Subject: Bench tester for crimp pull-off force

Hello,

We equip wire-harness workshops and want to offer a motorised bench tester that pulls a crimped terminal off its wire and shows the peak force. Our customers now pull by hand, so results depend on the operator. We expect to sell about 300 a year, at a middle price.

It must pull up to 450 N and read the peak to within 5 N. The pull should be steady and no faster than 25 mm/min. Some wires stretch 25 mm before the crimp lets go. Wires measure 0.8 to 4.5 mm over the insulation. Most terminals are small blades and sockets, but ring terminals for M4 studs must fit too. Changing from one wire size to another, and loading a wire, must need no tools and no more than 80 N of hand effort.

Sooner or later somebody will load a specimen that does not break. The machine may stall, but it must not lose its calibration.

It stands on a crowded indoor bench, where strands and clippings fall on it all day. It may take up 550 x 320 mm and be 250 mm high, with every handle in any position and the mains lead left aside. One person has to carry it, so please stay below 16 kg. It runs from 100 to 240 V mains through our usual lead with an IEC C13 connector.

Nothing driven by the motor may trap a finger. Use the 25 mm gap of ISO 13854, or keep the gap too narrow to enter. Expect some 200 pulls a day, and maintenance no more than once a year.

Please send us a design that we can have built at that volume.

Regards

The designer's answer:

**What the pull asks of the machine**

The brief asks for 450 N. I rate the machine at 500 N and check the load path at a stall, which the drive below puts at up to about 900 N. Heights count from the base plate's top.

**Fitting the pull line on the bench**

1. *The wire lies horizontally.* From cell bracket to clamp at full travel, the pull line takes 362 mm. Stood upright, that alone breaks the 250 mm height limit.

2. *The drive lies under the pull line.* Behind the clamp, motor, coupling and bearing block would add at least 142 mm to the 480 mm body, and 622 mm is too long. Underneath, they share its length. The price is a 60 mm offset between wire and screw. Two 16 mm rods and four ball bushes, 50 mm between centres, carry it: 500 × 60 / 50 / 2 = 300 N per bush, against 774 N running. A stall gives 540 N, against 1,180 N standing.

3. *An 8 mm steel base is the frame.* The pull bends it with 500 × 86 = 43 N·m, which is 26 MPa at the thrust block's bolt holes, where 157 × 8²/6 = 1,670 mm³ is left. Aluminium would save mass but bend three times as far. The housing carries no test force.

**Measuring only the wire's pull**

4. *The load cell stands still, in line with the wire.* On the carriage its cable would flex at every test. Down at screw height, it would see 500 × 60 = 30 N·m. I put an S-beam cell at 82 mm, level with a 2 mm wire's centre, and hang the terminal holder from it on a cranked C45 arm. The arm passes the housing with 1.5 mm free on each side.

5. *Two M6 screws bridge the cell,* 20 mm above and below its axis. The cell gives 0.25 mm at 500 N, so a 0.3 mm gap closes at 600 N. Screw heads take an overload in pull, stop nuts one in push.

**Holding the terminal without squeezing the crimp**

6. *A turret with eight slots, 0.5 to 5 mm wide.* Jaws on the terminal could squeeze the crimp under test. A slot passes the wire and stops the terminal, and turning the 60 mm turret by hand changes the size. A 3 mm peg in the middle takes rings. The 10 mm axle sees 500 × 19.5 = 9.75 N·m at the arm, or 107 MPa beside its tapped hole, and 193 MPa at a stall. It is 42CrMo4.

**Gripping the wire with one swing**

7. *A cam, not a screw vice.* An M8 vice screw needs four turns for 5 mm; the cam needs 168 degrees. At a friction of 0.15, 60 N at 110 mm gives 6,600 / (0.15 × 25.2 + 0.15 × 7 + 1.8) = 995 N. I estimate 900 N at the teeth after the slide's friction. Two toothed faces at 0.3 then hold 540 N.

8. *The rim is three tangent arcs.* A plain eccentric with this lift needs 2.55 mm of throw and locks only above a friction of 2.55 / 30.5 = 0.084, so grease, at 0.08, could let it slip. The arcs' centres lie 1.8 mm from the pivot, so the cam locks from 1.8 / 28.8 = 0.063.

9. *A pin in the fixed jaw carries the wire* level with the slot's floor. The O1 jaws have staggered teeth.

**A slow pull that stays where it stops**

10. *A geared stepper turns a Tr12x3 screw.* At a friction of 0.15, 500 N needs 0.66 N·m. At 0.5 A the motor gives 1.6 N·m, but a stall, at 1,500 N on fresh grease, would then tip the turret's pin with 9 N·m on a ring terminal, and its joint stays shut only to 7. So the driver is set to 0.3 A, its lowest, which leaves 1.6 × 0.6 = 0.96 N·m and stalls at about 720 N, or 900 N on fresh grease. The screw locks itself, since 3 / (π × 10.5) = 0.091 lies below the friction, though barely on fresh grease, at 0.10. At 10 mm/min it turns at 3.3 rpm. An angular contact pair takes the thrust. A 63 mm tail, 6 mm thick, joins the screw to the coupling under the turret.

**Clippings, fingers and grease**

11. *A cover plate travels with the clamp* and keeps the deck's slot covered throughout. With the clamp 50 mm nearer the turret, the plate's edge would slide under it, stand 21 mm off at full travel and could pinch a fingertip on its way back. Where the clamp stands, the edge always stays 26 mm clear. Fine strands could creep through the 0.8 mm under the plate, so a frame of nylon pile round the slot closes it. Powder and welding may take 0.5 mm there; pile lies down where felt would jam.

12. *A nipple under the carriage feeds the screw.* A covered slot in the base gives access at any travel.

**Making 300 a year**

No piece justifies a mould or die.

- Housing: three 1.5 mm DC01 sheets, laser-cut, bent where needed, welded and powder coated. Inward flanges take the screws from below.
- Bezel and covers: flat, brushed 304 sheet.
- Blocks, carriage and riser: milled 6061, anodised. Bush seats and nut pilot are bored from one zero.
- Base, cell bracket, arm and clamp: milled steel, nickel plated.
- Jaws and cam: milled, hardened, then ground where they run or seat. Inside corners get 0.5 mm radii against quench cracks.
- Screw, nut, turret, pins and lever: turned; the turret is then slit on an indexer.
- Bought: geared stepper, coupling, bearings, bushes, buffers, load cell, switches, 24 V supply, driver, display, buttons, C14 inlet, pile frame, feet and fasteners.

**Building from the base upward**

1. Fit feet and thrust block, then the screw with its bearings, and the rods with their rear buffers.
2. Slide on the built carriage. Fit nut, front buffers and end block.
3. Fit coupling, motor and limit switches. Set the switches by hand with a meter.
4. Press the axle into the loose arm, so that no press force reaches the cell. Join arm, cell and bracket, set the overload screws at 600 N on the bench, and bolt the head down.
5. Set the driver to 0.3 A. Mount the electronics, then the welded housing and the display.
6. Stick the pile frame to the deck. Add cover plate, jaws, clamp and turret. Calibrate.

**Check against the brief**

- 450 N pull: to be tested at the jaws, whose hold of 540 N is an estimate; the drive gives about 720 N.
- Peak within 5 N: to be tested at calibration. A 4.5 mm wire runs 1.25 mm above the cell's axis. The peak's readout on the display also waits for its software.
- Steady pull, no faster than 25 mm/min: to be tested. The drive suits 10 mm/min, but the control software is still to be written.
- 25 mm stretch: to be tested. There are 41 mm between switches. The 50 mm that the clamp stands farther out are free wire too, which at some 30% for soft copper adds 15 mm: 25 + 15 = 40 mm. That leaves 1 mm for slack and slip; if the test needs more, the travel must grow into the 22 mm still free in length.
- Wires of 0.8 to 4.5 mm: met in size; the jaws open from 0 to 5.0 mm.
- M4 rings: met in size, as their 4.3 mm hole drops over the 3 mm peg.
- No tools, 80 N by hand: no tools, met; effort to be tested, estimated at 60 N. Run dry, the cam grips too weakly, so it needs its grease.
- Stall without lost calibration: to be tested. I expect about 608 N on the cell, 124% of its 50 kg rating. The 500 N rating already lies just above those 490 N, so the cell's maker must confirm that 608 N leaves no lasting shift, or a larger cell must go in. With a ring terminal, a stall also tips the turret's pin with 9 × 0.6 = 5.4 N·m, and its joint stays shut to 7. The 7 rests on a guessed thread friction, so a stall on a ring must show that the joint stays shut.
- 550 × 320 × 250 mm: met, 528 × 273 × 210 mm over lever, rocker and button.
- 16 kg: to be weighed; estimated at 14.6 kg.
- 100 to 240 V, C13 lead: met by a supply for that whole range and a C14 inlet, the C13's counterpart.
- Finger gaps: met. On the home buffers the cover plate's edge lies at 362 - 5 - 82 = 275 mm and the turret's rim at 249 mm, which leaves 26 mm against the 25 asked. The open lever stays 79 mm from the console there, and the clamp 88 mm from the turret.
- Clippings: missed. The pile frame closes the gap under the cover plate, but strands can get in through the 1.5 mm gaps beside the arm and the 4 mm one over it, in the console's step. A soft rubber skirt must close the gaps all round the arm. Its shape has to be worked out, and calibration has to show that its pull on the arm leaves the 5 N intact. The model below doesn't have it yet, and that holds up its release.
- 200 pulls a day, yearly maintenance: to be tested; wear of screw and nut is not calculated, and must be before release.
- Middle price: not costed. That takes quotes for the pieces and a target price from the buyer.

There is no separate emergency stop; the latching power button cuts the drive. Whether that is enough stays open until a risk assessment shows it.

design.py (build123d, millimetres) builds the pieces and their assembly, and ends with product, the parts list, where each made piece names the folder of its shop programs. Its other words: bodies: what moves as one, the first standing still; joins: how the copies of a body hold; joints: a tree, each at 0 in the pose drawn; after: joints that move first; holds_by: the pair that keeps a setting, or hand, or load; loose: taken away before the rest moves; stops: copies that meet at the end of a range; couples: gears, screws, belts and cables; followers: pushed along until they touch; springs: their two ends; cables: drawn only; order: each copy with the way it comes from, and how far; show: about six seconds of the product at work; yearly: how many are made in a year; spec: the ratings, loads, sizes and flows of such a product; drives: what moves each axis; tools: tool points with their payload; harnesses: wires and cables with their ends, holds and runs, cut to length. Part 1 of 4:

FILE: design.py
"""Motorised terminal pull-out force tester, 500 N."""
import math

from build123d import *


# x runs from the rear wall to the nose, and y = 0 is the pull line. Heights count from the base plate's top.
PITCH = {2: 0.4, 3: 0.5, 4: 0.7, 5: 0.8, 6: 1, 8: 1.25}  # ISO metric coarse
FINE = 1  # M8x1
CORE = {2: 1.6, 3: 2.5, 4: 3.3, 5: 4.2, 6: 5, 8: 6.8}  # tap drills
CLEAR = {3: 3.4, 4: 4.5, 5: 5.5, 6: 6.6, 8: 9}  # ISO 273 medium
SINK = {4: 8, 5: 10}  # counterbores for ISO 4762
CLINCH_HOLE = {3: 4.2, 4: 5.4}
WASHER_T = {2: 0.3, 3: 0.5}  # ISO 7089
SUNK_HEAD = 8.96  # ISO 10642 M4
EDGE, MOUTH = 0.3, 0.5  # broken edges; lead-ins of seats and spigots
RELIEF_W, RELIEF_R = 2, 0.5  # behind a male thread
RUN = 0.04  # running clearance, taken off the shaft
TIGHT = 0.02  # holes that hold a dowel are reamed so much under
PRESS = 0.03  # interference of a turned seat, u6 in H7

# Base
LENGTH, WIDTH, BASE_T, BASE_CHAMFER = 480, 180, 8, 1
FOOT_H, FOOT_SEAT = 20, 5.6
FEET = [(x, y) for x in (30, LENGTH - 30) for y in (-62, 62)]
BASE_Z = FOOT_H + BASE_T

# Housing: three welded sheets
SHEET, BEND_R, DRESS_R = 1.5, 2, 1.2  # DRESS_R: the welded edges, as round as the sheet allows
OUTER_R = BEND_R + SHEET
DECK_H, KNEE_H, ROOF_H = 60, 97, 180
STEP_X, SLOPE, SHOULDER_R = 173, 47, 18
SIN, COS = math.sin(math.radians(SLOPE)), math.cos(math.radians(SLOPE))
SLOPE_L = (ROOF_H - KNEE_H) / SIN
BROW_X, INNER_W = STEP_X - SLOPE_L * COS, WIDTH - 2 * SHEET
BROW_FLUSH = 0.6  # so much of the roof's edge is ground flush with the slope; the rest is the weld's groove
BROW_SEAM = BROW_FLUSH / SIN + (SHEET - BROW_FLUSH) * SIN  # down the slope to the front panel's edge
FLANGE_W = 18
HOUSING_SCREWS = [(x, y) for x in (15, 150, 310, 465) for y in (-79, 79)]
ARM_GAP, ARM_NOTCH_H = 1.5, 6.5  # free room beside the sensor arm; its notch in the step
RISER_GAP, RISER_END_GAP = 1.5, 3
POWER_X, POWER_HOLE, POWER_STROKE = 50, 19.4, 2.5  # both buttons' holes allow for the powder
START_X, START_Y, START_HOLE, START_STROKE = 203, 66, 12.4, 2
POWER_TAGS, POWER_TAG_END = {"COM": (-4.75, 0), "NO": (0, 0), "NC": (4.75, 0), "anode": (0, -4.75), "cathode": (0, 4.75)}, -37
START_TAGS, START_TAG_END = {"COM": (-2.5, 0), "NO": (2.5, 0)}, -20
INLET_Y, INLET_H, INLET_CUT, INLET_CUT_R, INLET_DEEP = 10, 36, (27.5, 47.5), 1, 24  # IEC 60320 C14 with switch and fuse
INLET_PINS, ROCKER_UP, ROCKER_TILT = {"L": (7, -15.5), "N": (-7, -15.5), "PE": (0, -11.5)}, 14, 9
INLET_TABS = {**INLET_PINS, **{f"{pole} {way}": (x, ROCKER_UP + y) for pole, x in (("L", 4), ("N", -4)) for way, y in (("in", -3.5), ("out", 3.5))}}
EARTH_Y, EARTH_H, EARTH_STUD, EARTH_NUT_H, EARTH_WASHER_T = 60, 70, (4, 12), 3.2, 0.8
VENT_L, VENT_W, VENT_PITCH = 30, 3, 10
LOW_VENTS_AT, LOW_VENTS, HIGH_VENTS = (-45, 30), 5, 11  # air comes in at the rear wall and leaves by its cover
HATCH, HATCH_R, HATCH_H = (128, 78), 8, 126  # through it a hand unplugs the housing's mains, earth and button leads
HATCH_COVER, HATCH_COVER_R, HATCH_SCREWS = (152, 90), 4, (140, 70)

# Bezel and display, across the slope and up it
BEZEL, BEZEL_R, BEZEL_S = (152, 90), 1, 58  # BEZEL_S: from the knee to the bezel's middle
WINDOW = (110, 69)
BEZEL_SCREWS, DISPLAY_SCREWS = (143, 80), (117, 66)
DISPLAY_CUT, DISPLAY_BOARD = (128, 78), (124, 74)
SCREEN, SCREEN_UP = (97, 55), 1.5
DISPLAY_SPACER, PCB_T, PCB_HOLE, DISPLAY_SOCKET = 4, 1.6, 3.2, (-51, 7)  # the socket's place and height

# Pull axis
CLAMP_X = 362  # keeps the cover plate's edge 26 clear of the turret
TRAVEL = (-5, 40)
AXIS_H, ROD_Y, ROD_D, ROD_CHAMFER = 22, 38, 16, 0.8  # LM16 rods
BUSH_D, BUSH_L, BUSH_SPACER_L = 28, 37, 13  # LM16 seats: a bush takes 300 N at the rated pull, and 540 of its static 1180 at a stall
BUSH_SPACER_D, BUSH_SPACER_BORE = 27.8, 23
BUSH_END = BUSH_SPACER_L / 2 + BUSH_L
BUSH_GROOVE_D, BUSH_GROOVE_W = 29.4, 1.3  # DIN 472
CARRIAGE_L, CARRIAGE_W, CARRIAGE_H, CARRIAGE_BORE = 94, 114, 38, 13.5
BUFFER_D, BUFFER_L, BUFFER_BORE = 35, 12, 15.7
BLOCK_W, BLOCK_H, THRUST_T, END_T = 114, 44, 18, 12
BLOCK_BOLT_Y, BLOCK_DOWEL_Y, BLOCK_DOWEL, ROD_SCREW = 21, 50, (5, 16), (5, 10)
BLOCK_DOWEL_DEEP = BLOCK_DOWEL[1] - BASE_T + 2
DOWEL_FLOAT = 1  # each block's +y dowel stands in a slot so much longer than wide: it squares the block and leaves the pins' distance free
TAP_DEEP = {3: 8, 4: 13, 5: 12, 6: 14}  # blind threads
THRUST_FACE = CLAMP_X + TRAVEL[0] - CARRIAGE_L / 2 - BUFFER_L
END_FACE = CLAMP_X + TRAVEL[1] + CARRIAGE_L / 2 + BUFFER_L
THRUST_X, END_X = THRUST_FACE - THRUST_T / 2, END_FACE + END_T / 2
ROD_X = THRUST_FACE - THRUST_T
ROD_L = END_FACE + END_T - ROD_X
BEARING_BORE, BEARING_D, BEARING_W, BEARING_LAND = 8, 22, 7, 12.5  # 708 A and 608 to ISO 15
BALL_D, BALLS, BALL_CIRCLE = 4, 8, (BEARING_BORE + BEARING_D) / 2
PAIR_W, BEARING_ABUT = 2 * BEARING_W, 17  # two 708 A, back to back, take the pull
JOURNAL_D, JOURNAL_L = BEARING_BORE + 0.004, PAIR_W - 0.5  # k5, short of the rings so that the nuts clamp them
CENTRE_D, UNDERCUT_D, UNDERCUT_W = 3, 7.6, 0.8  # centre holes, and the grinding wheel's run-out at each shoulder
PLATE_T = 2  # bearing cap, switch bracket and supply panel
CAP_W, CAP_R, CAP_BORE, CAP_SCREWS = 36, 4, 14, 25  # its narrow bore keeps the grease in
LEAD_D, LEAD, LEAD_ROOT, LEAD_FLANK, BACKLASH = 12, 3, 8.5, 15, 0.15  # Tr12x3 to ISO 2904
LEAD_FROM, LEAD_TURNS, LEAD_RELIEF, LEAD_RELIEF_D = 89, 25, 6, 8.3  # from the thrust shoulder
LEAD_TO = LEAD_FROM + LEAD_TURNS * LEAD
LOCK_THREAD_L, LOCK_NUT_H = 10, 4  # M8x1
TAIL_D, TAIL_L = 6, 63  # it reaches the coupling under the turret
CLIP_GROOVE_D, CLIP_GROOVE_W, CLIP_END = 7.6, 0.9, 3  # DIN 471
NUT_BORE, NUT_MAJOR, NUT_D, NUT_L = 9, 12.5, 18, 18
NUT_MOUTH, NUT_ENTRY = 13, 1  # the countersinks that trim the thread's ends
NUT_FLANGE_D, NUT_FLANGE_T, NUT_PCD = 36, 5, 27
NUT_X, NUT_SEAT = CLAMP_X + CARRIAGE_L / 2, NUT_L - NUT_FLANGE_T + 1
NUT_PILOT_L, NUT_BODY_D = 4, 16
NIPPLE_AT, NIPPLE_THREAD, NIPPLE_THREAD_L = 8, 6, 5.5  # grease nipple DIN 71412 A under the carriage, from the nut's flange
NIPPLE_X, NIPPLE_SPOT_D, NIPPLE_SUNK = NUT_X - NIPPLE_AT, 13, 2
GREASE_X, GREASE_SLOT_W = NIPPLE_X + sum(TRAVEL) / 2, 25  # the nipple runs in this slot of the base, where a gun reaches it at any travel
GREASE_COVER, GREASE_COVER_R, GREASE_SCREWS = (78, 46), 4, 36
COUPLING_D, COUPLING_L, COUPLING_HUB = 25, 32, 11
COUPLING_X = THRUST_FACE - PAIR_W - LOCK_THREAD_L - TAIL_L + COUPLING_HUB - COUPLING_L
MOTOR_SHAFT_D, MOTOR_SHAFT_L, MOTOR_PILOT, MOTOR_PCD = 8, 20, 22, 28  # 36 mm planetary gearhead
GEARHEAD_D, GEARHEAD_L, MOTOR_W, MOTOR_L = 36, 35, 42, 40  # NEMA 17
MOTOR_THREAD_L, MOTOR_SOCKET = 7, (MOTOR_W / 2 + 6, 0, 4.5 - GEARHEAD_L - MOTOR_L)
MOTOR_X = COUPLING_X + COUPLING_HUB - MOTOR_SHAFT_L
MOUNT_W, MOUNT_LEG, MOUNT_T = 56, 39, 5  # angle 40 x 40 x 6, faced outside
MOUNT_SCREWS = [(22, -21), (22, 21)]
RISER_L, RISER_Y, RISER_GROOVE = 40, (-56, 18), 2  # it reaches from the cam's stop pin past the fixed jaw's heel
RISER_BOLTS, RISER_SINK = [(-6, -18), (6, -18), (0, 12.5)], 11
RAMP = 3  # the switches' rollers climb it and run on along the riser's side, so that an overrun loads only the buffers
COVER_GAP = 0.8  # over the deck; powder and welding may take 0.5 of it
RISER_FOOT = AXIS_H + CARRIAGE_H / 2 - RISER_GROOVE
RISER_H = DECK_H + COVER_GAP - RISER_FOOT
SWITCH_HOLES, SWITCH_PRESSED = 9.5, 14.3  # SWITCH_PRESSED: holes to the riser's side; it trips at 14.8 and bottoms at 14
SWITCH_Y, SWITCH_IN = RISER_Y[1] + SWITCH_PRESSED, 10.5  # SWITCH_IN: from the riser's last place; each trips 2 before the buffers
SWITCH_HINGE, SWITCH_SWING, SWITCH_T = (-8.6, 7.6), 10.5, 6.4
SWITCH_TAGS, SWITCH_TAG_END = {"COM": -8, "NO": 0.8, "NC": 8}, -9.3
HOME_X = CLAMP_X + TRAVEL[0] - RISER_L / 2 + SWITCH_IN
LIMIT_X = CLAMP_X + TRAVEL[1] + RISER_L / 2 - SWITCH_IN
STRIP_Y, STRIP_R, STRIP_SLOTS, STRIP_SLOT_L = (22, 58), 2, 20, 6  # switch bracket

# Measuring head
PULL_H = DECK_H + 22  # wire and load cell lie on this line
TURRET_X, TURRET_D, TURRET_H, TURRET_WALL, TURRET_FLOOR, TURRET_FILLET = 219, 60, 28, 2.5, 11, 1.2
TURRET_FOOT = DECK_H + 5
TURRET_SLOTS, SLOT_DEPTH = (1.5, 2, 3, 4, 5, 0.5, 0.8, 1), 12  # anticlockwise from the one that faces the clamp
HUB_D = 20  # under the turret
WAVE_BORE, WAVE_D, WAVE_T, WAVE_H = 10.2, 16, 0.2, 0.8  # the wave washer under the hub presses with 30 N at this height
AXLE_D, AXLE_HEAD_D, AXLE_HEAD_T = 10, 13, 2  # the turret's axle, pressed through the arm
PIN_THREAD, PIN_THREAD_L, PIN_TAP_L = 6, 8.5, 10.5  # the pin screws into the axle's top
PIN_FLATS, PIN_FLATS_H = 12, 3.5  # a hexagon for a socket, which reaches into the cup
PIN_HEAD_D, PIN_HEAD_H, PEG_D, PEG_H, PEG_FILLET = 14, 5, 3, 12, 0.5
ARM_T, ARM_TOP = 16, DECK_H + 2.5
ARM_FOOT, ARM_NOSE = 46, 10  # its underside; its end past the turret's axis
POST_X, POST_T, POST_OVER = 136, 16, 27  # the arm's upright, and the cell bracket's
HEEL_R, CROOK_R, POST_TOP_R = 6, 12, 3
CELL_L, CELL_W, CELL_T, CELL_GROOVE, CELL_PLAY = 64, 51, 19, 2, 0.1  # S-beam cell with M8 ends
CELL_THREAD_L, CELL_GLAND = 15, (-15, 9)  # the gland's place along the cell and its length
CELL_HOLE = 8.4  # ISO 273 fine: the two M8 bolts centre cell and arm on the pull line
CELL_X = POST_X + CELL_GROOVE - CELL_L / 2
ANCHOR_X = CELL_X - CELL_L / 2 + CELL_GROOVE  # the cell bracket's front face
ANCHOR_L, ANCHOR_W, ANCHOR_FOOT_T, ANCHOR_FILLET = 50, 40, 12, 4
ANCHOR_BOLTS = [(x, y) for x in (-42, -28) for y in (-12, 12)]
ANCHOR_HOLE_X, ANCHOR_SLOT_X = POST_T / 2 - ANCHOR_L, -POST_T / 2  # two dowels aim the arm along the pull line, clear of the deck
# Two screws in the arm bridge the cell, one above its axis and one below, and pass freely through the cell bracket.
# Their heads take an overload in pull and their stop nuts one in push, without a moment on the cell.
STOP_SPAN, STOP_SCREW, STOP_HOLE, STOP_THREAD_L = 40, (6, 90), 7.5, 15.5
STOP_GAP = 0.3  # the cell gives 0.25 at the rated pull; set on the bench to bear at 600 N, which leaves it 608 N of a stall

# Clamp: x from its middle, heights from the cover plate's top
COVER_X, COVER_Y, COVER_R = (-82, 87), (-82, 28), 2
SEAL_OFF, SEAL_W = 1, 6  # the pile frame on the deck: its distance from the riser's slot, and its width
CLAMP_H = DECK_H + COVER_GAP + SHEET
BODY_L, BODY_Y, BODY_H = 40, (-35.5, -5.5), 28
TUNNEL_W, TUNNEL_H, NOTCH_W, NOTCH_Y = 22, 15, 19.5, -19
LINK_W, LINK_END, LINK_GROOVE, PIVOT_Y = 16, -75, 1, -64
LINK_SCREW_PITCH, LINK_SCREW_H, LINK_SINK = 8, 21, 4.5  # their heads share a recess in the notch
BODY_SCREWS, BODY_SINK = [(x, y) for x in (-15, 15) for y in (-26, -15)], 11
BODY_DOWELS, FIXED_DOWELS = [(-15, -32), (15, -32)], [(-6, 6), (6, 6)]  # they lead the clamping force through the riser
CLAMP_DOWEL, DOWEL_SUNK, DOWEL_SEAT = (3, 12), 6, 5  # its depth in the riser, and that of its hole above
JAW_W, JAW_T, JAW_H, JAW_BASE_H = 10, 6, 32, 19
JAW_BACK_T, JAW_BACK_H, JAW_PROUD = 5.5, 28, 2  # the step behind the teeth; the teeth ahead of the base
QUENCH_R = 0.5  # roots of the hardened pieces, against cracks
TEETH_FOOT = 14  # the teeth run on below the wire
REST_PIN, REST_OUT, REST_HOLE, REST_RELIEF = (3, 12), 6, 3.6, 1.5  # the wire lies on this pin across the jaws' gap
REST_H = TURRET_FOOT + TURRET_H - SLOT_DEPTH - CLAMP_H - REST_PIN[0] / 2  # its top is level with the floor of the turret's slots
BUTTRESS = 30  # the lean of the fixed post's back
TOOTH_PITCH, TOOTH_DEPTH = 1.25, 0.5  # 90 degree grooves, staggered between the jaws
FIXED_Y, FIXED_L, FIXED_T = 1, 30, 14
FIXED_SCREWS, FIXED_SINK = [(-10, 10), (10, 10)], 5
SLIDE_L, SLIDE_STEP, STEP_W, STEP_R = 39, 14, 18.5, 2.5
SLIDE_W, SLIDE_H = TUNNEL_W - 0.06, TUNNEL_H - 0.25  # its sides are ground, its top is not
SPRING_H, SPRING_POCKET, SPRING_POCKET_D, PLUG_L, PLUG_SUNK = 8.5, 12, 7, 8, 2.5
SPRING_D, SPRING_WIRE, SPRING_COILS, SPRING_FREE = 6, 0.7, 12, 28
CAM_R, CAM_T, CAM_FOOT = 23.5, 12.8, 2  # CAM_R: of the rim's middle arc
CAM_FLAT, CAM_FLAT_W, LEVER_X = 19, 22, 2.5  # the lever's flat and axis, from the pivot
CAM_THROW, CAM_ARCS = 1.8, 3  # the rim rises evenly, in tangent arcs whose centres lie so far from the pivot
CAM_POSE, CAM_GRIP = 3, 42  # the lever's swing with the wire laid in, and from there on until the jaws grip it
CAM_RANGE = (-68, 100)
CAM_PIN, CAM_PIN_R, CAM_PIN_SUNK = (5, 16), 14, 10  # the pin in the riser that stops the cam at both ends
CAM_GROOVE_W, CAM_GROOVE_DEEP = 5.6, 3  # its groove under the cam
PIVOT_D, PIVOT_HEAD_D, PIVOT_HEAD_T = 14, 20, 1.6
PIVOT_KEY, PIVOT_KEY_DEEP, PIVOT_KEY_HOLE = 6, 6, (6.2, 8)  # its hexagon socket, and the broach's pilot hole
LINK_RECESS_D = 9  # over the pivot's end
LEVER_D, LEVER_L, LEVER_CHAMFER = 10, 100, 0.8
STUD, STUD_L, STUD_TAP_L = 8, 10, 11.5  # the M8x1 ends of lever and pivot, each drawn tight on its shoulder
WIRE_D, CONDUCTOR_D = 2.2, 0.8

# Electrics
BOARD, BOARD_R, BOARD_AT, BOARD_HOLES = (130, 46), 2, (110, -47.5), (122, 38)
STANDOFF_H, STANDOFF_THREAD_L = 8, 6
PANEL_X, PANEL_Y, PANEL_L, PANEL_H, PANEL_FOOT, PANEL_CORNER = 42, 38, 108, 122, 26, 24
PANEL_SCREWS = [(14, 16), (94, 16)]
SUPPLY, SUPPLY_AT, SUPPLY_HOLES = (78, 51, 28), (69, 35), 55  # along the panel and up it
SUPPLY_ROW, SUPPLY_PITCH = -3.5, 7.62  # its terminals
DRIVER, DRIVER_AT, DRIVER_HOLES, DRIVER_FLANGE = (86, 55, 20), (45, 94), 79, 3
DRIVER_SOCKETS = {"motor": (-18, 4), "power": (0, 2), "signals": (20, 4)}  # place and poles
DRIVER_PITCH, DRIVER_SOCKET_H, DRIVER_SOCKET_OUT = 3.81, 12, 2
BASE_EARTH = (14, 42)
BASE_TIES = {"mains": (32, 34), "motor": (160, 31), "supply": (84, 2), "driver": (98, 2), "switches": (200, -60), "start": (215, 64), "switches front": (250, -60), "start front": (265, 64)}  # adhesive mounts for cable ties
BLOCK_TIES = {"block": -49, "fork": 5}  # y on the thrust block
STRIP_TIES = {"home tie": (322, 51), "limit tie": (386, 51)}  # on the switch bracket
PANEL_TIES = {"panel motor": ("+y", 97, 84), "panel supply": ("-y", 16, 40), "panel top": ("-y", 30, 100), "panel driver": ("-y", 40, 54)}  # side, along, up
WALL_TIES = {"wall top": (50, 125), "wall foot": (50, 75), "wall display": (128, 80)}  # x and height on the left wall
TIE_H = 6  # a bundle's middle over the face that holds it

# What follows from the sizes
CLAMP_Z, AXIS_Z, PULL_Z = (BASE_Z + h for h in (CLAMP_H, AXIS_H, PULL_H))
CAM_SPAN = (CAM_RANGE[1] - CAM_RANGE[0]) / CAM_ARCS
CAM_RISE = 2 * CAM_THROW * math.sin(math.radians(CAM_SPAN / 2))  # of each arc
CAM_MIDDLES = [90 - CAM_POSE - CAM_RANGE[0] - (k + 0.5) * CAM_SPAN for k in range(CAM_ARCS)]
CAM_RIM = [(Vector(0, -CAM_THROW).rotate(Axis.Z, middle), CAM_R + (k - (CAM_ARCS - 1) / 2) * CAM_RISE) for k, middle in enumerate(CAM_MIDDLES)]  # centre, radius
POSE_CENTRE, POSE_R = CAM_RIM[int(-CAM_RANGE[0] / CAM_SPAN)]  # the arc on which the jaw bears
CAM_REACH = POSE_CENTRE.rotate(Axis.Z, CAM_POSE).Y + POSE_R
LEVER_SEAT = (LEVER_X, -CAM_FLAT, CAM_T / 2)
CAM_PIN_AT, CAM_PIN_PLAY = (0, PIVOT_Y + CAM_PIN_R), math.degrees((CAM_GROOVE_W - CAM_PIN[0]) / 2 / CAM_PIN_R)
CAM_GROOVE = (90 - CAM_POSE - CAM_RANGE[1] + CAM_PIN_PLAY, 90 - CAM_POSE - CAM_RANGE[0] - CAM_PIN_PLAY)  # the angles of its ends' centres
PIVOT_L, LINK_ROOT = TUNNEL_H - CAM_FOOT, BODY_Y[0] + LINK_GROOVE
SLIDE_Y = PIVOT_Y + CAM_REACH + SLIDE_L  # the sliding jaw's tips
PLUG_Y = FIXED_Y + JAW_PROUD + FIXED_T - PLUG_SUNK
SPRING_Y = SLIDE_Y - SPRING_POCKET
SPRING_L = PLUG_Y - PLUG_L - SPRING_Y
ARM_REACH, ARM_DEEP, ARM_LINE = TURRET_X - POST_X, ARM_TOP - ARM_FOOT, PULL_H - ARM_FOOT
ARM_SLOT_END, ARM_SLOT_W = TURRET_X + ARM_NOSE + ARM_GAP, ARM_T + 2 * ARM_GAP
AXLE_L, HUB_H = TURRET_FOOT + TURRET_FLOOR - ARM_FOOT, TURRET_FOOT - ARM_TOP - WAVE_H
BOARD_POSTS = [(BOARD_AT[0] + i * BOARD_HOLES[0] / 2, BOARD_AT[1] + j * BOARD_HOLES[1] / 2) for i in (-1, 1) for j in (-1, 1)]
BASE_BOLTS = [(x, y) for x in (THRUST_X, END_X) for y in (-BLOCK_BOLT_Y, BLOCK_BOLT_Y)] + [(ANCHOR_X + x, y) for x, y in ANCHOR_BOLTS]
BASE_DOWELS = [(x, y) for x in (THRUST_X, END_X) for y in (-BLOCK_DOWEL_Y, BLOCK_DOWEL_Y)] + [(ANCHOR_X + x, 0) for x in (ANCHOR_HOLE_X, ANCHOR_SLOT_X)]
STRIP_SCREWS = [(x, ROD_Y + side * STRIP_SLOTS / 2) for x in (THRUST_X, END_X) for side in (-1, 1)]
SWITCH_SCREWS = [(x + side * SWITCH_HOLES / 2, SWITCH_Y) for x in (HOME_X, LIMIT_X) for side in (-1, 1)]
SUNK_SCREWS = HOUSING_SCREWS + [(PANEL_X + x, PANEL_Y + y) for x, y in PANEL_SCREWS]
UP, DOWN = (Align.CENTER, Align.CENTER, Align.MIN), (Align.CENTER, Align.CENTER, Align.MAX)
WAYS = {"+x": (1, 0, 0), "-x": (-1, 0, 0), "+y": (0, 1, 0), "-y": (0, -1, 0), "+z": (0, 0, 1), "-z": (0, 0, -1)}


# ---------------------------------------------------------------- Features that pieces share

def facing(way, x=0, y=0, z=0):
    """A place whose own z points that way."""
    return Location(Plane((x, y, z), x_dir=(0, 1, 0) if way[1] == "x" else (1, 0, 0), z_dir=WAYS[way]))


def slope(s, z=0):
    """The console's sloped face, s up from the knee: x across, y up the slope, z outward."""
    return Plane((STEP_X - s * COS, 0, z + KNEE_H + s * SIN), x_dir=(0, 1, 0), z_dir=(SIN, 0, COS))


def corners(a, b):
    return [(i * a / 2, j * b / 2) for i in (-1, 1) for j in (-1, 1)]


def on_circle(d):
    """Four places at 45 degrees."""
    return corners(d / math.sqrt(2), d / math.sqrt(2))


def both(size):
    return -size / 2, size / 2


def mirrored(half):
    """The points of half an outline, and those of the other half after them."""
    return half + [(-p[0], *p[1:]) for p in half[::-1]]


def block(x, y, z, mode=Mode.ADD):
    """A box between two values on each axis."""
    with Locations((sum(x) / 2, sum(y) / 2, sum(z) / 2)):
        Box(x[1] - x[0], y[1] - y[0], z[1] - z[0], mode=mode)


def outline(plane, points):
    """A polygon on a plane; a third number rounds that corner."""
    with BuildSketch(plane) as sketch:
        Polygon(*[p[:2] for p in points], align=None)
        for u, v, radius in (p for p in points if len(p) == 3):
            fillet(sketch.vertices().sort_by_distance((u, v, 0))[0], radius)
    return sketch.sketch


def turned(points, mode=Mode.ADD):
    """A profile of (diameter, z), revolved about z."""
    revolve(outline(Plane.XZ, [(p[0] / 2, *p[1:]) for p in points]), Axis.Z, mode=mode)


def bore(d, depth):
    Cylinder(d / 2, depth, align=DOWN, mode=Mode.SUBTRACT)


def drilled(d, depth):
    """A blind hole that ends in the drill's point."""
    bore(d, depth)
    with Locations((0, 0, -depth)):
        Cone(0, d / 2, 0.3 * d, align=DOWN, mode=Mode.SUBTRACT)


def tap_drill(m, pitch=None):
    return m - pitch if pitch else CORE[m]


def tapped(m, depth=None, pitch=None):
    """A blind thread, drilled three pitches deeper."""
    depth = depth or TAP_DEEP[m]
    bore(m, depth)
    drilled(tap_drill(m, pitch), depth + 3 * (pitch or PITCH[m]))


def seat(d, depth, lead_in=MOUTH):
    """A close bore with a chamfered mouth: H7, unless a bolt goes through it."""
    bore(d, depth)
    Cone(d / 2, d / 2 + lead_in, lead_in, align=DOWN, mode=Mode.SUBTRACT)


def pilot_drill(d):
    return round(d - 0.2, 1)


def reamed(d, depth):
    """A blind dowel hole: the pilot drill goes 1 deeper than the reamer."""
    seat(d, depth, EDGE)
    drilled(pilot_drill(d), depth + 1)


def both_faces(thick, y, z):
    """The two mouths of a bore along x."""
    return facing("+x", thick / 2, y, z), facing("-x", -thick / 2, y, z)


def hexagon(flats, z, height, mode=Mode.ADD):
    with BuildSketch(Plane.XY.offset(z)) as sketch:
        RegularPolygon(flats / 2, 6, major_radius=False)
    extrude(sketch.sketch, amount=height, mode=mode)


def thread_root(m, pitch=None):
    """The diameter of a male thread's relief, and of its chamfer's tip."""
    return m - 1.5 * (pitch or PITCH[m])


def threaded_end(m, z, length, pitch=None):
    """Profile of a threaded end, from its shoulder at z to the axis: relief, thread, chamfer. A negative length points down."""
    way, root = math.copysign(1, length), thread_root(m, pitch)
    return [(root, z, RELIEF_R), (root, z + RELIEF_W * way, RELIEF_R), (m, z + RELIEF_W * way),
            (m, z + length - (m - root) / 2 * way), (root, z + length), (0, z + length)]


def centre_hole(z, inward):
    """Profile of a 60 degree centre in an end face at z, from the axis outward."""
    return [(0, z + inward * CENTRE_D / 2 / math.tan(math.radians(30))), (CENTRE_D, z)]


def undercut(z, outward):
    """Profile from a journal to its shoulder at z."""
    return [(JOURNAL_D, z + outward * UNDERCUT_W), (UNDERCUT_D, z + outward * UNDERCUT_W), (UNDERCUT_D, z)]


def lead_gap(d, widens, play):
    """The width of a trapezoidal groove at a diameter; it widens outward (1) or inward (-1)."""
    return LEAD / 2 + play + widens * (d - LEAD_D + LEAD / 2) * math.tan(math.radians(LEAD_FLANK))


def lead_groove(inner, outer, widens, play, first, turns):
    """Cuts a right-hand trapezoidal groove between two diameters."""
    half = [(d / 2, lead_gap(d, widens, play) / 2) for d in (inner, outer)]
    section = outline(Plane.XZ, [(r, -w) for r, w in half] + half[::-1])
    one_turn = sweep(section, Edge.make_helix(LEAD, LEAD, (LEAD_D - LEAD / 2) / 2), is_frenet=True, mode=Mode.PRIVATE)
    with Locations(*[(0, 0, first + k * LEAD) for k in range(turns)]):
        add(one_turn, mode=Mode.SUBTRACT)


# ---------------------------------------------------------------- Base and housing

def make_base_plate():
    with BuildPart() as base:
        block((0, LENGTH), both(WIDTH), (-BASE_T, 0))
        fillet(base.edges().filter_by(Axis.Z), DRESS_R)  # flush with the housing's corners
        chamfer(base.edges().group_by(Axis.Z)[-1], BASE_CHAMFER)
        chamfer(base.edges().group_by(Axis.Z)[0], EDGE)
        with Locations(*FEET, *[(MOTOR_X + x, y) for x, y in MOUNT_SCREWS]):
            bore(5, BASE_T)  # M5
        with Locations(BASE_EARTH):
            bore(4, BASE_T)  # M4
        with Locations(*BOARD_POSTS, *[(GREASE_X, y) for y in both(GREASE_SCREWS)]):
            bore(3, BASE_T)  # M3
        with BuildSketch(), Locations((GREASE_X, 0)):
            SlotCenterToCenter(TRAVEL[1] - TRAVEL[0], GREASE_SLOT_W)
        extrude(amount=-BASE_T, mode=Mode.SUBTRACT)
        with Locations(*BASE_BOLTS):
            bore(CLEAR[6], BASE_T)
        with Locations(*[facing("-z", x, y, -BASE_T) for x, y in BASE_DOWELS]):
            seat(BLOCK_DOWEL[0] - TIGHT, BASE_T, EDGE)
        with Locations(*[facing("-z", x, y, -BASE_T) for x, y in SUNK_SCREWS]):
            CounterSinkHole(CLEAR[4] / 2, SUNK_HEAD / 2, counter_sink_angle=90)
    return base.part


def make_grease_cover():
    """Shuts the nipple's slot from below."""
    with BuildPart() as cover:
        with BuildSketch():
            RectangleRounded(*GREASE_COVER, GREASE_COVER_R)
            with GridLocations(0, GREASE_SCREWS, 1, 2):
                Circle(CLEAR[3] / 2, mode=Mode.SUBTRACT)
        extrude(amount=SHEET)
    return cover.part


def make_shell():
    """Both sides and the roof in one sheet, with an inward flange under each side. Its edges are ground flush with the panels and rounded."""
    side = [(0, 0), (LENGTH, 0), (LENGTH, DECK_H, OUTER_R), (STEP_X, DECK_H, BEND_R), (STEP_X, KNEE_H, OUTER_R), (BROW_X, ROOF_H), (0, ROOF_H)]
    outside = mirrored([(WIDTH / 2, 0, OUTER_R), (WIDTH / 2, ROOF_H, SHOULDER_R)])
    with BuildPart() as brow:
        extrude(outline(Plane.YZ, mirrored([(WIDTH / 2 - BROW_FLUSH, 0), (WIDTH / 2 - BROW_FLUSH, ROOF_H - BROW_FLUSH, SHOULDER_R - BROW_FLUSH)])), amount=STEP_X, dir=(1, 0, 0))
        split(bisect_by=slope(0), keep=Keep.TOP)
    with BuildPart() as shell:
        extrude(outline(Plane.YZ, outside), amount=LENGTH, dir=(1, 0, 0))
        extrude(outline(Plane.XZ, side), amount=WIDTH, both=True, mode=Mode.INTERSECT)
        fillet(shell.edges().filter_by(Axis.Y).group_by(Axis.Z)[-1], DRESS_R)  # from the roof's two edges, all the way round
        extrude(wall_outline(0, ROOF_H - SHEET, SHOULDER_R - SHEET), amount=LENGTH, dir=(1, 0, 0), mode=Mode.SUBTRACT)
        thicken(brow.faces().filter_by(GeomType.CYLINDER), SHEET, both=True, mode=Mode.SUBTRACT)
        block((BROW_X + BROW_FLUSH * COS / SIN, STEP_X), both(WIDTH - 2 * SHOULDER_R), (ROOF_H - SHEET, ROOF_H), Mode.SUBTRACT)
        with Locations((POWER_X, 0, ROOF_H)):
            bore(POWER_HOLE, SHEET)
        with Locations(*[(x, y, SHEET) for x, y in HOUSING_SCREWS]):
            bore(CLINCH_HOLE[4], SHEET)
    return shell.part


def wall_outline(x, height, *radius):
    """An end wall that fits inside the shell and between its flanges."""
    right = [(WIDTH / 2 - FLANGE_W, 0), (WIDTH / 2 - FLANGE_W, SHEET), (INNER_W / 2, SHEET, BEND_R), (INNER_W / 2, height, *radius)]
    return outline(Plane.YZ.offset(x), mirrored(right))


def make_front_panel():
    """Slope, step, deck and nose in one sheet."""
    top_s, nose = SLOPE_L - BROW_SEAM, DECK_H / 2
    top_x, top_z = STEP_X - top_s * COS, KNEE_H + top_s * SIN
    section = [(LENGTH, nose), (LENGTH, DECK_H, OUTER_R), (STEP_X, DECK_H, BEND_R), (STEP_X, KNEE_H, OUTER_R), (top_x, top_z),
               (top_x - SHEET * SIN, top_z - SHEET * COS), (STEP_X - SHEET, KNEE_H - SHEET * math.tan(math.radians(90 - SLOPE) / 2), BEND_R),
               (STEP_X - SHEET, DECK_H - SHEET, OUTER_R), (LENGTH - SHEET, DECK_H - SHEET, BEND_R), (LENGTH - SHEET, nose)]
    with BuildPart() as panel:
        extrude(outline(Plane.XZ, section), amount=INNER_W / 2, both=True)
        extrude(wall_outline(LENGTH - SHEET, nose), amount=SHEET, dir=(1, 0, 0))
        with BuildSketch(slope(SLOPE_L - SHOULDER_R / SIN)):  # the top corners follow the shell's shoulders
            with GridLocations(WIDTH - SHOULDER_R, 0, 2, 1):
                Rectangle(SHOULDER_R, 2 * SHOULDER_R, align=(Align.CENTER, Align.MIN))
            with GridLocations(WIDTH - 2 * SHOULDER_R, 0, 2, 1):
                Ellipse(SHOULDER_R - SHEET, SHOULDER_R / SIN - BROW_SEAM, mode=Mode.SUBTRACT)
        extrude(amount=2 * SHEET, both=True, mode=Mode.SUBTRACT)
        with BuildSketch(slope(BEZEL_S)):  # behind the bezel
            RectangleRounded(*DISPLAY_CUT, BEND_R)
            with Locations(*corners(*BEZEL_SCREWS)):
                Circle(CLINCH_HOLE[3] / 2)
        extrude(amount=-SHEET, mode=Mode.SUBTRACT)
        block((STEP_X - 2 * SHEET, ARM_SLOT_END), both(ARM_SLOT_W), (DECK_H - SHEET, DECK_H + ARM_NOTCH_H), Mode.SUBTRACT)
        slot_edges = panel.edges(Select.LAST).filter_by_position(Axis.Y, -ARM_T, ARM_T)
        chamfer(slot_edges.filter_by_position(Axis.X, STEP_X - EDGE, LENGTH).filter_by_position(Axis.Z, DECK_H - EDGE, KNEE_H), EDGE)  # the slot's outer rim
        chamfer(panel.edges().group_by(Axis.Z)[0].sort_by(Axis.X)[-1], EDGE)  # the nose's foot
        with BuildSketch(Plane.XY.offset(DECK_H)):  # the riser's slot
            with Locations((CLAMP_X + sum(TRAVEL) / 2, sum(RISER_Y) / 2)):
                RectangleRounded(RISER_L + TRAVEL[1] - TRAVEL[0] + 2 * RISER_END_GAP, RISER_Y[1] - RISER_Y[0] + 2 * RISER_GAP, BEND_R)
        extrude(amount=-SHEET, mode=Mode.SUBTRACT)
        with Locations((START_X, START_Y, DECK_H)):
            bore(START_HOLE, SHEET)
    return panel.part


def make_rear_wall():
    with BuildPart() as wall:
        extrude(wall_outline(0, ROOF_H - SHEET, SHOULDER_R - SHEET), amount=SHEET, dir=(1, 0, 0))
        with BuildSketch(Plane.YZ):  # inlet, earth stud, vents and hatch
            with Locations((INLET_Y, INLET_H)):
                RectangleRounded(*INLET_CUT, INLET_CUT_R)
            with Locations((EARTH_Y, EARTH_H)):
                Circle(EARTH_STUD[0] / 2)
            with Locations(LOW_VENTS_AT), GridLocations(VENT_PITCH, 0, LOW_VENTS, 1):
                SlotOverall(VENT_L, VENT_W, rotation=90)
            with Locations((0, HATCH_H)):
                RectangleRounded(*HATCH, HATCH_R)
                with Locations(*corners(*HATCH_SCREWS)):
                    Circle(CLINCH_HOLE[3] / 2)
        extrude(amount=SHEET, mode=Mode.SUBTRACT)
    return wall.part


def make_rear_cover():
    """Bare, so that its screws earth it."""
    with BuildPart() as cover:
        with BuildSketch():
            RectangleRounded(*HATCH_COVER, HATCH_COVER_R)
            with GridLocations(VENT_PITCH, 0, HIGH_VENTS, 1):
                SlotOverall(VENT_L, VENT_W, rotation=90, mode=Mode.SUBTRACT)
            with Locations(*corners(*HATCH_SCREWS)):
                Circle(CLEAR[3] / 2, mode=Mode.SUBTRACT)
        extrude(amount=SHEET)
    return cover.part


def make_bezel():
    with BuildPart() as bezel:
        with BuildSketch():
            RectangleRounded(*BEZEL, BEZEL_R)
            Rectangle(*WINDOW, mode=Mode.SUBTRACT)
            with Locations(*corners(*BEZEL_SCREWS), *corners(*DISPLAY_SCREWS)):
                Circle(CLEAR[3] / 2, mode=Mode.SUBTRACT)
        extrude(amount=SHEET)
    return bezel.part


# ---------------------------------------------------------------- Pull axis

def rod_block(thick):
    """What both end blocks have: rod seats with set screws, bolts and dowels below, the switch bracket on top."""
    with BuildPart() as part:
        Box(thick, BLOCK_W, BLOCK_H, align=UP)
        chamfer(part.edges().filter_by(Plane.YZ), EDGE)
        for side in (-1, 1):
            with Locations(*both_faces(thick, side * ROD_Y, AXIS_H)):
                seat(ROD_D, thick)
            with Locations((0, side * ROD_Y, BLOCK_H)):
                bore(ROD_SCREW[0], BLOCK_H - AXIS_H)
            with Locations((0, ROD_Y + side * STRIP_SLOTS / 2, BLOCK_H)):
                tapped(3)
            with Locations(facing("-z", 0, side * BLOCK_BOLT_Y)):
                tapped(6)
        with Locations(facing("-z", 0, -BLOCK_DOWEL_Y)):
            reamed(BLOCK_DOWEL[0], BLOCK_DOWEL_DEEP)
        with BuildSketch(), Locations((0, BLOCK_DOWEL_Y)):
            SlotCenterToCenter(DOWEL_FLOAT, BLOCK_DOWEL[0], rotation=90)
        extrude(amount=BLOCK_DOWEL_DEEP, mode=Mode.SUBTRACT)
        chamfer(part.edges(Select.LAST).group_by(Axis.Z)[0], EDGE)
        with Locations(facing("-z", 0, BLOCK_DOWEL_Y)):
            drilled(pilot_drill(BLOCK_DOWEL[0]), BLOCK_DOWEL_DEEP + 1)
    return part.part


def make_thrust_block():
    with BuildPart() as part:
        add(rod_block(THRUST_T))
        with Locations(facing("+x", THRUST_T / 2, 0, AXIS_H)):
            seat(BEARING_D, PAIR_W)  # 708 A
            bore(BEARING_ABUT, THRUST_T)
            with Locations(*corners(CAP_SCREWS, CAP_SCREWS)):
                tapped(3)
    return part.part


def make_end_block():
    with BuildPart() as part:
        add(rod_block(END_T))
        with Locations(*both_faces(END_T, 0, AXIS_H)):
            seat(BEARING_D, END_T)  # 608: the outer ring floats
    return part.part


def make_bearing_cap():
    with BuildPart() as cap:
        with BuildSketch():
            RectangleRounded(CAP_W, CAP_W, CAP_R)
            Circle(CAP_BORE / 2, mode=Mode.SUBTRACT)
            with Locations(*corners(CAP_SCREWS, CAP_SCREWS)):
                Circle(CLEAR[3] / 2, mode=Mode.SUBTRACT)
        extrude(amount=PLATE_T)
    return cap.part


def make_guide_rod():
    with BuildPart() as rod:
        Cylinder(ROD_D / 2, ROD_L, align=UP)  # h6 as sold
        chamfer(rod.edges().filter_by(GeomType.CIRCLE), ROD_CHAMFER)
    return rod.part


def make_lead_screw():
    """Along z from the thrust shoulder; the motor's end points down."""
    lock, relief, clip = -PAIR_W - LOCK_THREAD_L, -JOURNAL_L - RELIEF_W, LEAD_TO + BEARING_W
    tail, end, root = lock - TAIL_L, clip + CLIP_END, thread_root(8, FINE)
    with BuildPart() as thread:
        turned([(0, LEAD_FROM), (LEAD_D, LEAD_FROM), (LEAD_D, LEAD_TO), (0, LEAD_TO)])
        lead_groove(LEAD_ROOT, LEAD_D + 0.5, 1, BACKLASH, LEAD_FROM - LEAD, LEAD_TURNS + 2)
    with BuildPart() as screw:
        turned([*centre_hole(tail, 1), (TAIL_D - 2 * MOUTH, tail), (TAIL_D, tail + MOUTH), (TAIL_D, lock), (root, lock), (8, lock + (8 - root) / 2),
                (8, relief), (root, relief), (root, -JOURNAL_L), (JOURNAL_D, -JOURNAL_L), *undercut(0, -1),
                (LEAD_D, 0), (LEAD_D, LEAD_FROM - LEAD_RELIEF), (LEAD_RELIEF_D, LEAD_FROM - LEAD_RELIEF), (LEAD_RELIEF_D, LEAD_FROM), (0, LEAD_FROM)])
        add(thread.part)
        turned([*centre_hole(end, -1), (JOURNAL_D - 2 * MOUTH, end), (JOURNAL_D, end - MOUTH), (JOURNAL_D, clip + CLIP_GROOVE_W),
                (CLIP_GROOVE_D, clip + CLIP_GROOVE_W), (CLIP_GROOVE_D, clip), (JOURNAL_D, clip), *undercut(LEAD_TO, 1), (0, LEAD_TO)])
    return screw.part


NUT_PHASE = THRUST_FACE + LEAD_FROM + LEAD / 2 - NUT_X  # where a crest of the screw lies in the nut


def make_lead_nut():
    """Along z from the flange's seat. Grease from the nipple passes round its slim body and over its tip to the screw."""
    tip, pilot = NUT_FLANGE_T - NUT_L, NUT_D - RUN
    with BuildPart() as nut:
        turned([(NUT_MOUTH, tip), (NUT_BODY_D, tip), (NUT_BODY_D, -NUT_PILOT_L - 1), (pilot, -NUT_PILOT_L), (pilot, 0),
                (NUT_FLANGE_D - 2 * EDGE, 0), (NUT_FLANGE_D, EDGE), (NUT_FLANGE_D, NUT_FLANGE_T - EDGE), (NUT_FLANGE_D - 2 * EDGE, NUT_FLANGE_T),
                (NUT_MOUTH, NUT_FLANGE_T), (NUT_BORE, NUT_FLANGE_T - NUT_ENTRY), (NUT_BORE, tip + NUT_ENTRY)])
        with Locations(*[(x, y, NUT_FLANGE_T) for x, y in on_circle(NUT_PCD)]):
            bore(CLEAR[4], NUT_FLANGE_T)
        lead_groove(NUT_BORE - 0.5, NUT_MAJOR, -1, 0, NUT_PHASE, math.ceil((NUT_FLANGE_T - NUT_PHASE) / LEAD) + 1)
    return nut.part


def make_carriage():
    with BuildPart() as carriage:
        Box(CARRIAGE_L, CARRIAGE_W, CARRIAGE_H)
        chamfer(carriage.edges().filter_by(Plane.XY), EDGE)
        block(both(RISER_L), both(CARRIAGE_W), (CARRIAGE_H / 2 - RISER_GROOVE, CARRIAGE_H / 2), Mode.SUBTRACT)
        for y in (-ROD_Y, ROD_Y):
            with Locations(*both_faces(CARRIAGE_L, y, 0)):
                seat(BUSH_D, CARRIAGE_L)  # LM16
            with Locations(facing("-x", BUSH_END, y), facing("+x", -BUSH_END, y)):
                bore(BUSH_GROOVE_D, BUSH_GROOVE_W)
        with Locations(facing("+x", CARRIAGE_L / 2)):
            bore(CARRIAGE_BORE, CARRIAGE_L)
            seat(NUT_D, NUT_SEAT)
            with Locations(*on_circle(NUT_PCD)):
                tapped(4)
        with Locations(facing("-z", CARRIAGE_L / 2 - NIPPLE_AT, 0, -CARRIAGE_H / 2)):
            bore(NIPPLE_SPOT_D, NIPPLE_SUNK)
            bore(NIPPLE_THREAD, CARRIAGE_H / 2)  # M6, grease nipple
        with Locations(*[facing("-z", x, y, -CARRIAGE_H / 2) for x, y in RISER_BOLTS]):
            CounterBoreHole(CLEAR[5] / 2, SINK[5] / 2, RISER_SINK)
    return carriage.part


def make_bush_spacer():
    with BuildPart() as spacer:
        add(ring(BUSH_SPACER_BORE, BUSH_SPACER_D, BUSH_SPACER_L))
        chamfer(spacer.edges().filter_by(GeomType.CIRCLE).group_by(SortBy.RADIUS)[-1], EDGE)
    return spacer.part


RISER_OUTLINE = mirrored([((RISER_L - RUN) / 2, RISER_Y[0]), ((RISER_L - RUN) / 2, RISER_Y[1] - RAMP), ((RISER_L - RUN) / 2 - RAMP, RISER_Y[1])])

def make_riser():
    with BuildPart() as riser:
        extrude(outline(Plane.XY, RISER_OUTLINE), amount=RISER_H)
        chamfer(riser.edges().filter_by(Plane.XY), EDGE)
        with Locations(*[facing("-z", x, y) for x, y in RISER_BOLTS]):
            tapped(5)
        with Locations(*[(x, y, RISER_H) for x, y in BODY_SCREWS + FIXED_SCREWS]):
            tapped(4)
        with Locations(*[(x, y, RISER_H) for x, y in BODY_DOWELS + FIXED_DOWELS]):
            reamed(CLAMP_DOWEL[0] - TIGHT, DOWEL_SUNK + 1)
        with Locations((*CAM_PIN_AT, RISER_H)):
            reamed(CAM_PIN[0] - TIGHT, CAM_PIN_SUNK + 1)
    return riser.part


def make_motor_bracket():
    section = [(0, 0), (MOUNT_LEG, 0), (MOUNT_LEG, MOUNT_T), (MOUNT_T, MOUNT_T), (MOUNT_T, MOUNT_LEG), (0, MOUNT_LEG)]
    with BuildPart() as bracket:
        extrude(outline(Plane.XZ, section), amount=MOUNT_W / 2, both=True)
        with Locations(facing("-x", 0, 0, AXIS_H)):
            seat(MOTOR_PILOT, MOUNT_T, EDGE)
            with Locations(*on_circle(MOTOR_PCD)):
                bore(CLEAR[3], MOUNT_T)
        with Locations(*[(x, y, MOUNT_T) for x, y in MOUNT_SCREWS]):
            bore(CLEAR[5], MOUNT_T)
    return bracket.part


def make_switch_bracket():
    """Spans both end blocks, with x from the thrust block. Its slots set how far the riser presses the rollers."""
    span = END_X - THRUST_X
    with BuildPart() as bracket:
        with BuildSketch():
            with Locations((span / 2, sum(STRIP_Y) / 2)):
                RectangleRounded(span + END_T, STRIP_Y[1] - STRIP_Y[0], STRIP_R)
            with Locations(*[(x - THRUST_X, y) for x, y in SWITCH_SCREWS]):
                Circle(1, mode=Mode.SUBTRACT)  # M2
            with Locations(*[(x - THRUST_X, y) for x, y in STRIP_SCREWS]):
                SlotOverall(STRIP_SLOT_L, CLEAR[3], rotation=90, mode=Mode.SUBTRACT)
        extrude(amount=PLATE_T)
    return bracket.part


# ---------------------------------------------------------------- Measuring head

def make_cell_bracket():
    top = PULL_H + POST_OVER
    section = [(0, 0), (0, top), (-POST_T, top), (-POST_T, ANCHOR_FOOT_T, ANCHOR_FILLET), (-ANCHOR_L, ANCHOR_FOOT_T), (-ANCHOR_L, 0)]
    with BuildPart() as bracket:
        extrude(outline(Plane.XZ, section), amount=ANCHOR_W / 2, both=True)
        with Locations(facing("+x", 0, 0, PULL_H)):
            Box(ANCHOR_W, CELL_T + CELL_PLAY, CELL_GROOVE, align=DOWN, mode=Mode.SUBTRACT)  # keeps the cell from turning
        with Locations(facing("-x", -POST_T, 0, PULL_H)):
            seat(CELL_HOLE, POST_T)
        with Locations(*[facing("+x", 0, 0, PULL_H + z) for z in both(STOP_SPAN)]):
            bore(STOP_HOLE, POST_T)
        with Locations(*[(x, y, ANCHOR_FOOT_T) for x, y in ANCHOR_BOLTS]):
            bore(6, ANCHOR_FOOT_T)  # M6
        with Locations(facing("-z", ANCHOR_HOLE_X, 0)):
            reamed(BLOCK_DOWEL[0], ANCHOR_FOOT_T + 1)
        with BuildSketch(), Locations((ANCHOR_SLOT_X, 0)):
            SlotCenterToCenter(DOWEL_FLOAT, BLOCK_DOWEL[0])
        extrude(amount=BLOCK_DOWEL_DEEP, mode=Mode.SUBTRACT)
        chamfer(bracket.edges(Select.LAST).group_by(Axis.Z)[0], EDGE)
        with Locations(facing("-z", ANCHOR_SLOT_X, 0)):
            drilled(pilot_drill(BLOCK_DOWEL[0]), BLOCK_DOWEL_DEEP + 1)
    return bracket.part


ARM_OUTLINE = [(0, 0, HEEL_R), (ARM_REACH + ARM_NOSE, 0), (ARM_REACH + ARM_NOSE, ARM_DEEP), (POST_T, ARM_DEEP, CROOK_R),
               (POST_T, ARM_LINE + POST_OVER, POST_TOP_R), (0, ARM_LINE + POST_OVER)]


def make_sensor_arm():
    """Cranked under the console's step, so that the cell lies in line with the wire."""
    with BuildPart() as arm:
        extrude(outline(Plane.XZ, ARM_OUTLINE), amount=ARM_T / 2, both=True)
        chamfer(arm.edges().filter_by(Plane.XZ), EDGE)
        with Locations(facing("-x", 0, 0, ARM_LINE)):
            Box(ARM_T, CELL_T + CELL_PLAY, CELL_GROOVE, align=DOWN, mode=Mode.SUBTRACT)
        with Locations(facing("+x", POST_T, 0, ARM_LINE)):
            seat(CELL_HOLE, POST_T)
        with Locations(facing("-x", 0, 0, ARM_LINE + STOP_SPAN / 2)):
            bore(STOP_SCREW[0], POST_T)  # M6
        with Locations(facing("-x", 0, 0, ARM_LINE - STOP_SPAN / 2)):
            tapped(STOP_SCREW[0], STOP_THREAD_L)
        with Locations(facing("-z", ARM_REACH)):
            seat(AXLE_D, ARM_DEEP)
    return arm.part


AXLE_OUTLINE = [(AXLE_D - RUN - 2 * EDGE, AXLE_L), (AXLE_D - RUN, AXLE_L - EDGE), (AXLE_D - RUN, ARM_DEEP), (AXLE_D + PRESS, ARM_DEEP - MOUTH), (AXLE_D + PRESS, 0)]


def make_turret_axle():
    """Carries the pull. It is pressed up through the arm before that meets the load cell, and stays there. z = 0 is the head's face."""
    with BuildPart() as axle:
        turned([(0, AXLE_L), *AXLE_OUTLINE, (AXLE_HEAD_D, 0), (AXLE_HEAD_D, EDGE - AXLE_HEAD_T), (AXLE_HEAD_D - 2 * EDGE, -AXLE_HEAD_T), (0, -AXLE_HEAD_T)])
        with Locations((0, 0, AXLE_L)):
            tapped(PIN_THREAD, PIN_TAP_L)
    return axle.part


def make_turret():
    inside = TURRET_D - 2 * TURRET_WALL
    with BuildPart() as turret:
        turned([(0, -HUB_H), (HUB_D, -HUB_H), (HUB_D, 0), (TURRET_D - 2 * MOUTH, 0), (TURRET_D, MOUTH), (TURRET_D, TURRET_H - EDGE), (TURRET_D - 2 * EDGE, TURRET_H),
                (inside + 2 * EDGE, TURRET_H), (inside, TURRET_H - EDGE), (inside, TURRET_FLOOR, TURRET_FILLET), (0, TURRET_FLOOR)])
        with Locations((0, 0, TURRET_FLOOR), facing("-z", z=-HUB_H)):
            seat(AXLE_D, HUB_H + TURRET_FLOOR, EDGE)
        for k, width in enumerate(TURRET_SLOTS):
            with Locations(Location((0, 0, TURRET_H), (0, 0, k * 360 / len(TURRET_SLOTS)))):
                Box(TURRET_D, width, SLOT_DEPTH, align=(Align.MIN, Align.CENTER, Align.MAX), mode=Mode.SUBTRACT)
    return turret.part


def make_turret_pin():
    """Keeps the turret on its axle; tightened to 5 N m on the axle's end. Its peg takes ring terminals. z = 0 is under the head."""
    top = PIN_HEAD_H + PEG_H
    with BuildPart() as pin:
        turned([(0, top), (PEG_D - 2 * MOUTH, top), (PEG_D, top - MOUTH), (PEG_D, PIN_HEAD_H, PEG_FILLET), (PIN_HEAD_D - 2 * MOUTH, PIN_HEAD_H),
                (PIN_HEAD_D, PIN_HEAD_H - MOUTH), (PIN_HEAD_D, 0), *threaded_end(PIN_THREAD, 0, -PIN_THREAD_L)])
        with BuildSketch(Plane.XY.offset(PIN_HEAD_H)):
            Circle(PIN_HEAD_D)
            RegularPolygon(PIN_FLATS / 2, 6, major_radius=False, mode=Mode.SUBTRACT)
        extrude(amount=-PIN_FLATS_H, mode=Mode.SUBTRACT)
    return pin.part


# ---------------------------------------------------------------- Clamp

def make_cover_plate():
    with BuildPart() as plate:
        with BuildSketch():
            with Locations((sum(COVER_X) / 2, sum(COVER_Y) / 2)):
                RectangleRounded(COVER_X[1] - COVER_X[0], COVER_Y[1] - COVER_Y[0], COVER_R)

            with Locations(*BODY_SCREWS, *FIXED_SCREWS):
                Circle(CLEAR[4] / 2, mode=Mode.SUBTRACT)
            with Locations(*BODY_DOWELS, *FIXED_DOWELS):
                Circle(CLEAR[3] / 2, mode=Mode.SUBTRACT)
            with Locations(CAM_PIN_AT):
                Circle(CLEAR[5] / 2, mode=Mode.SUBTRACT)
        extrude(amount=SHEET)
    return plate.part
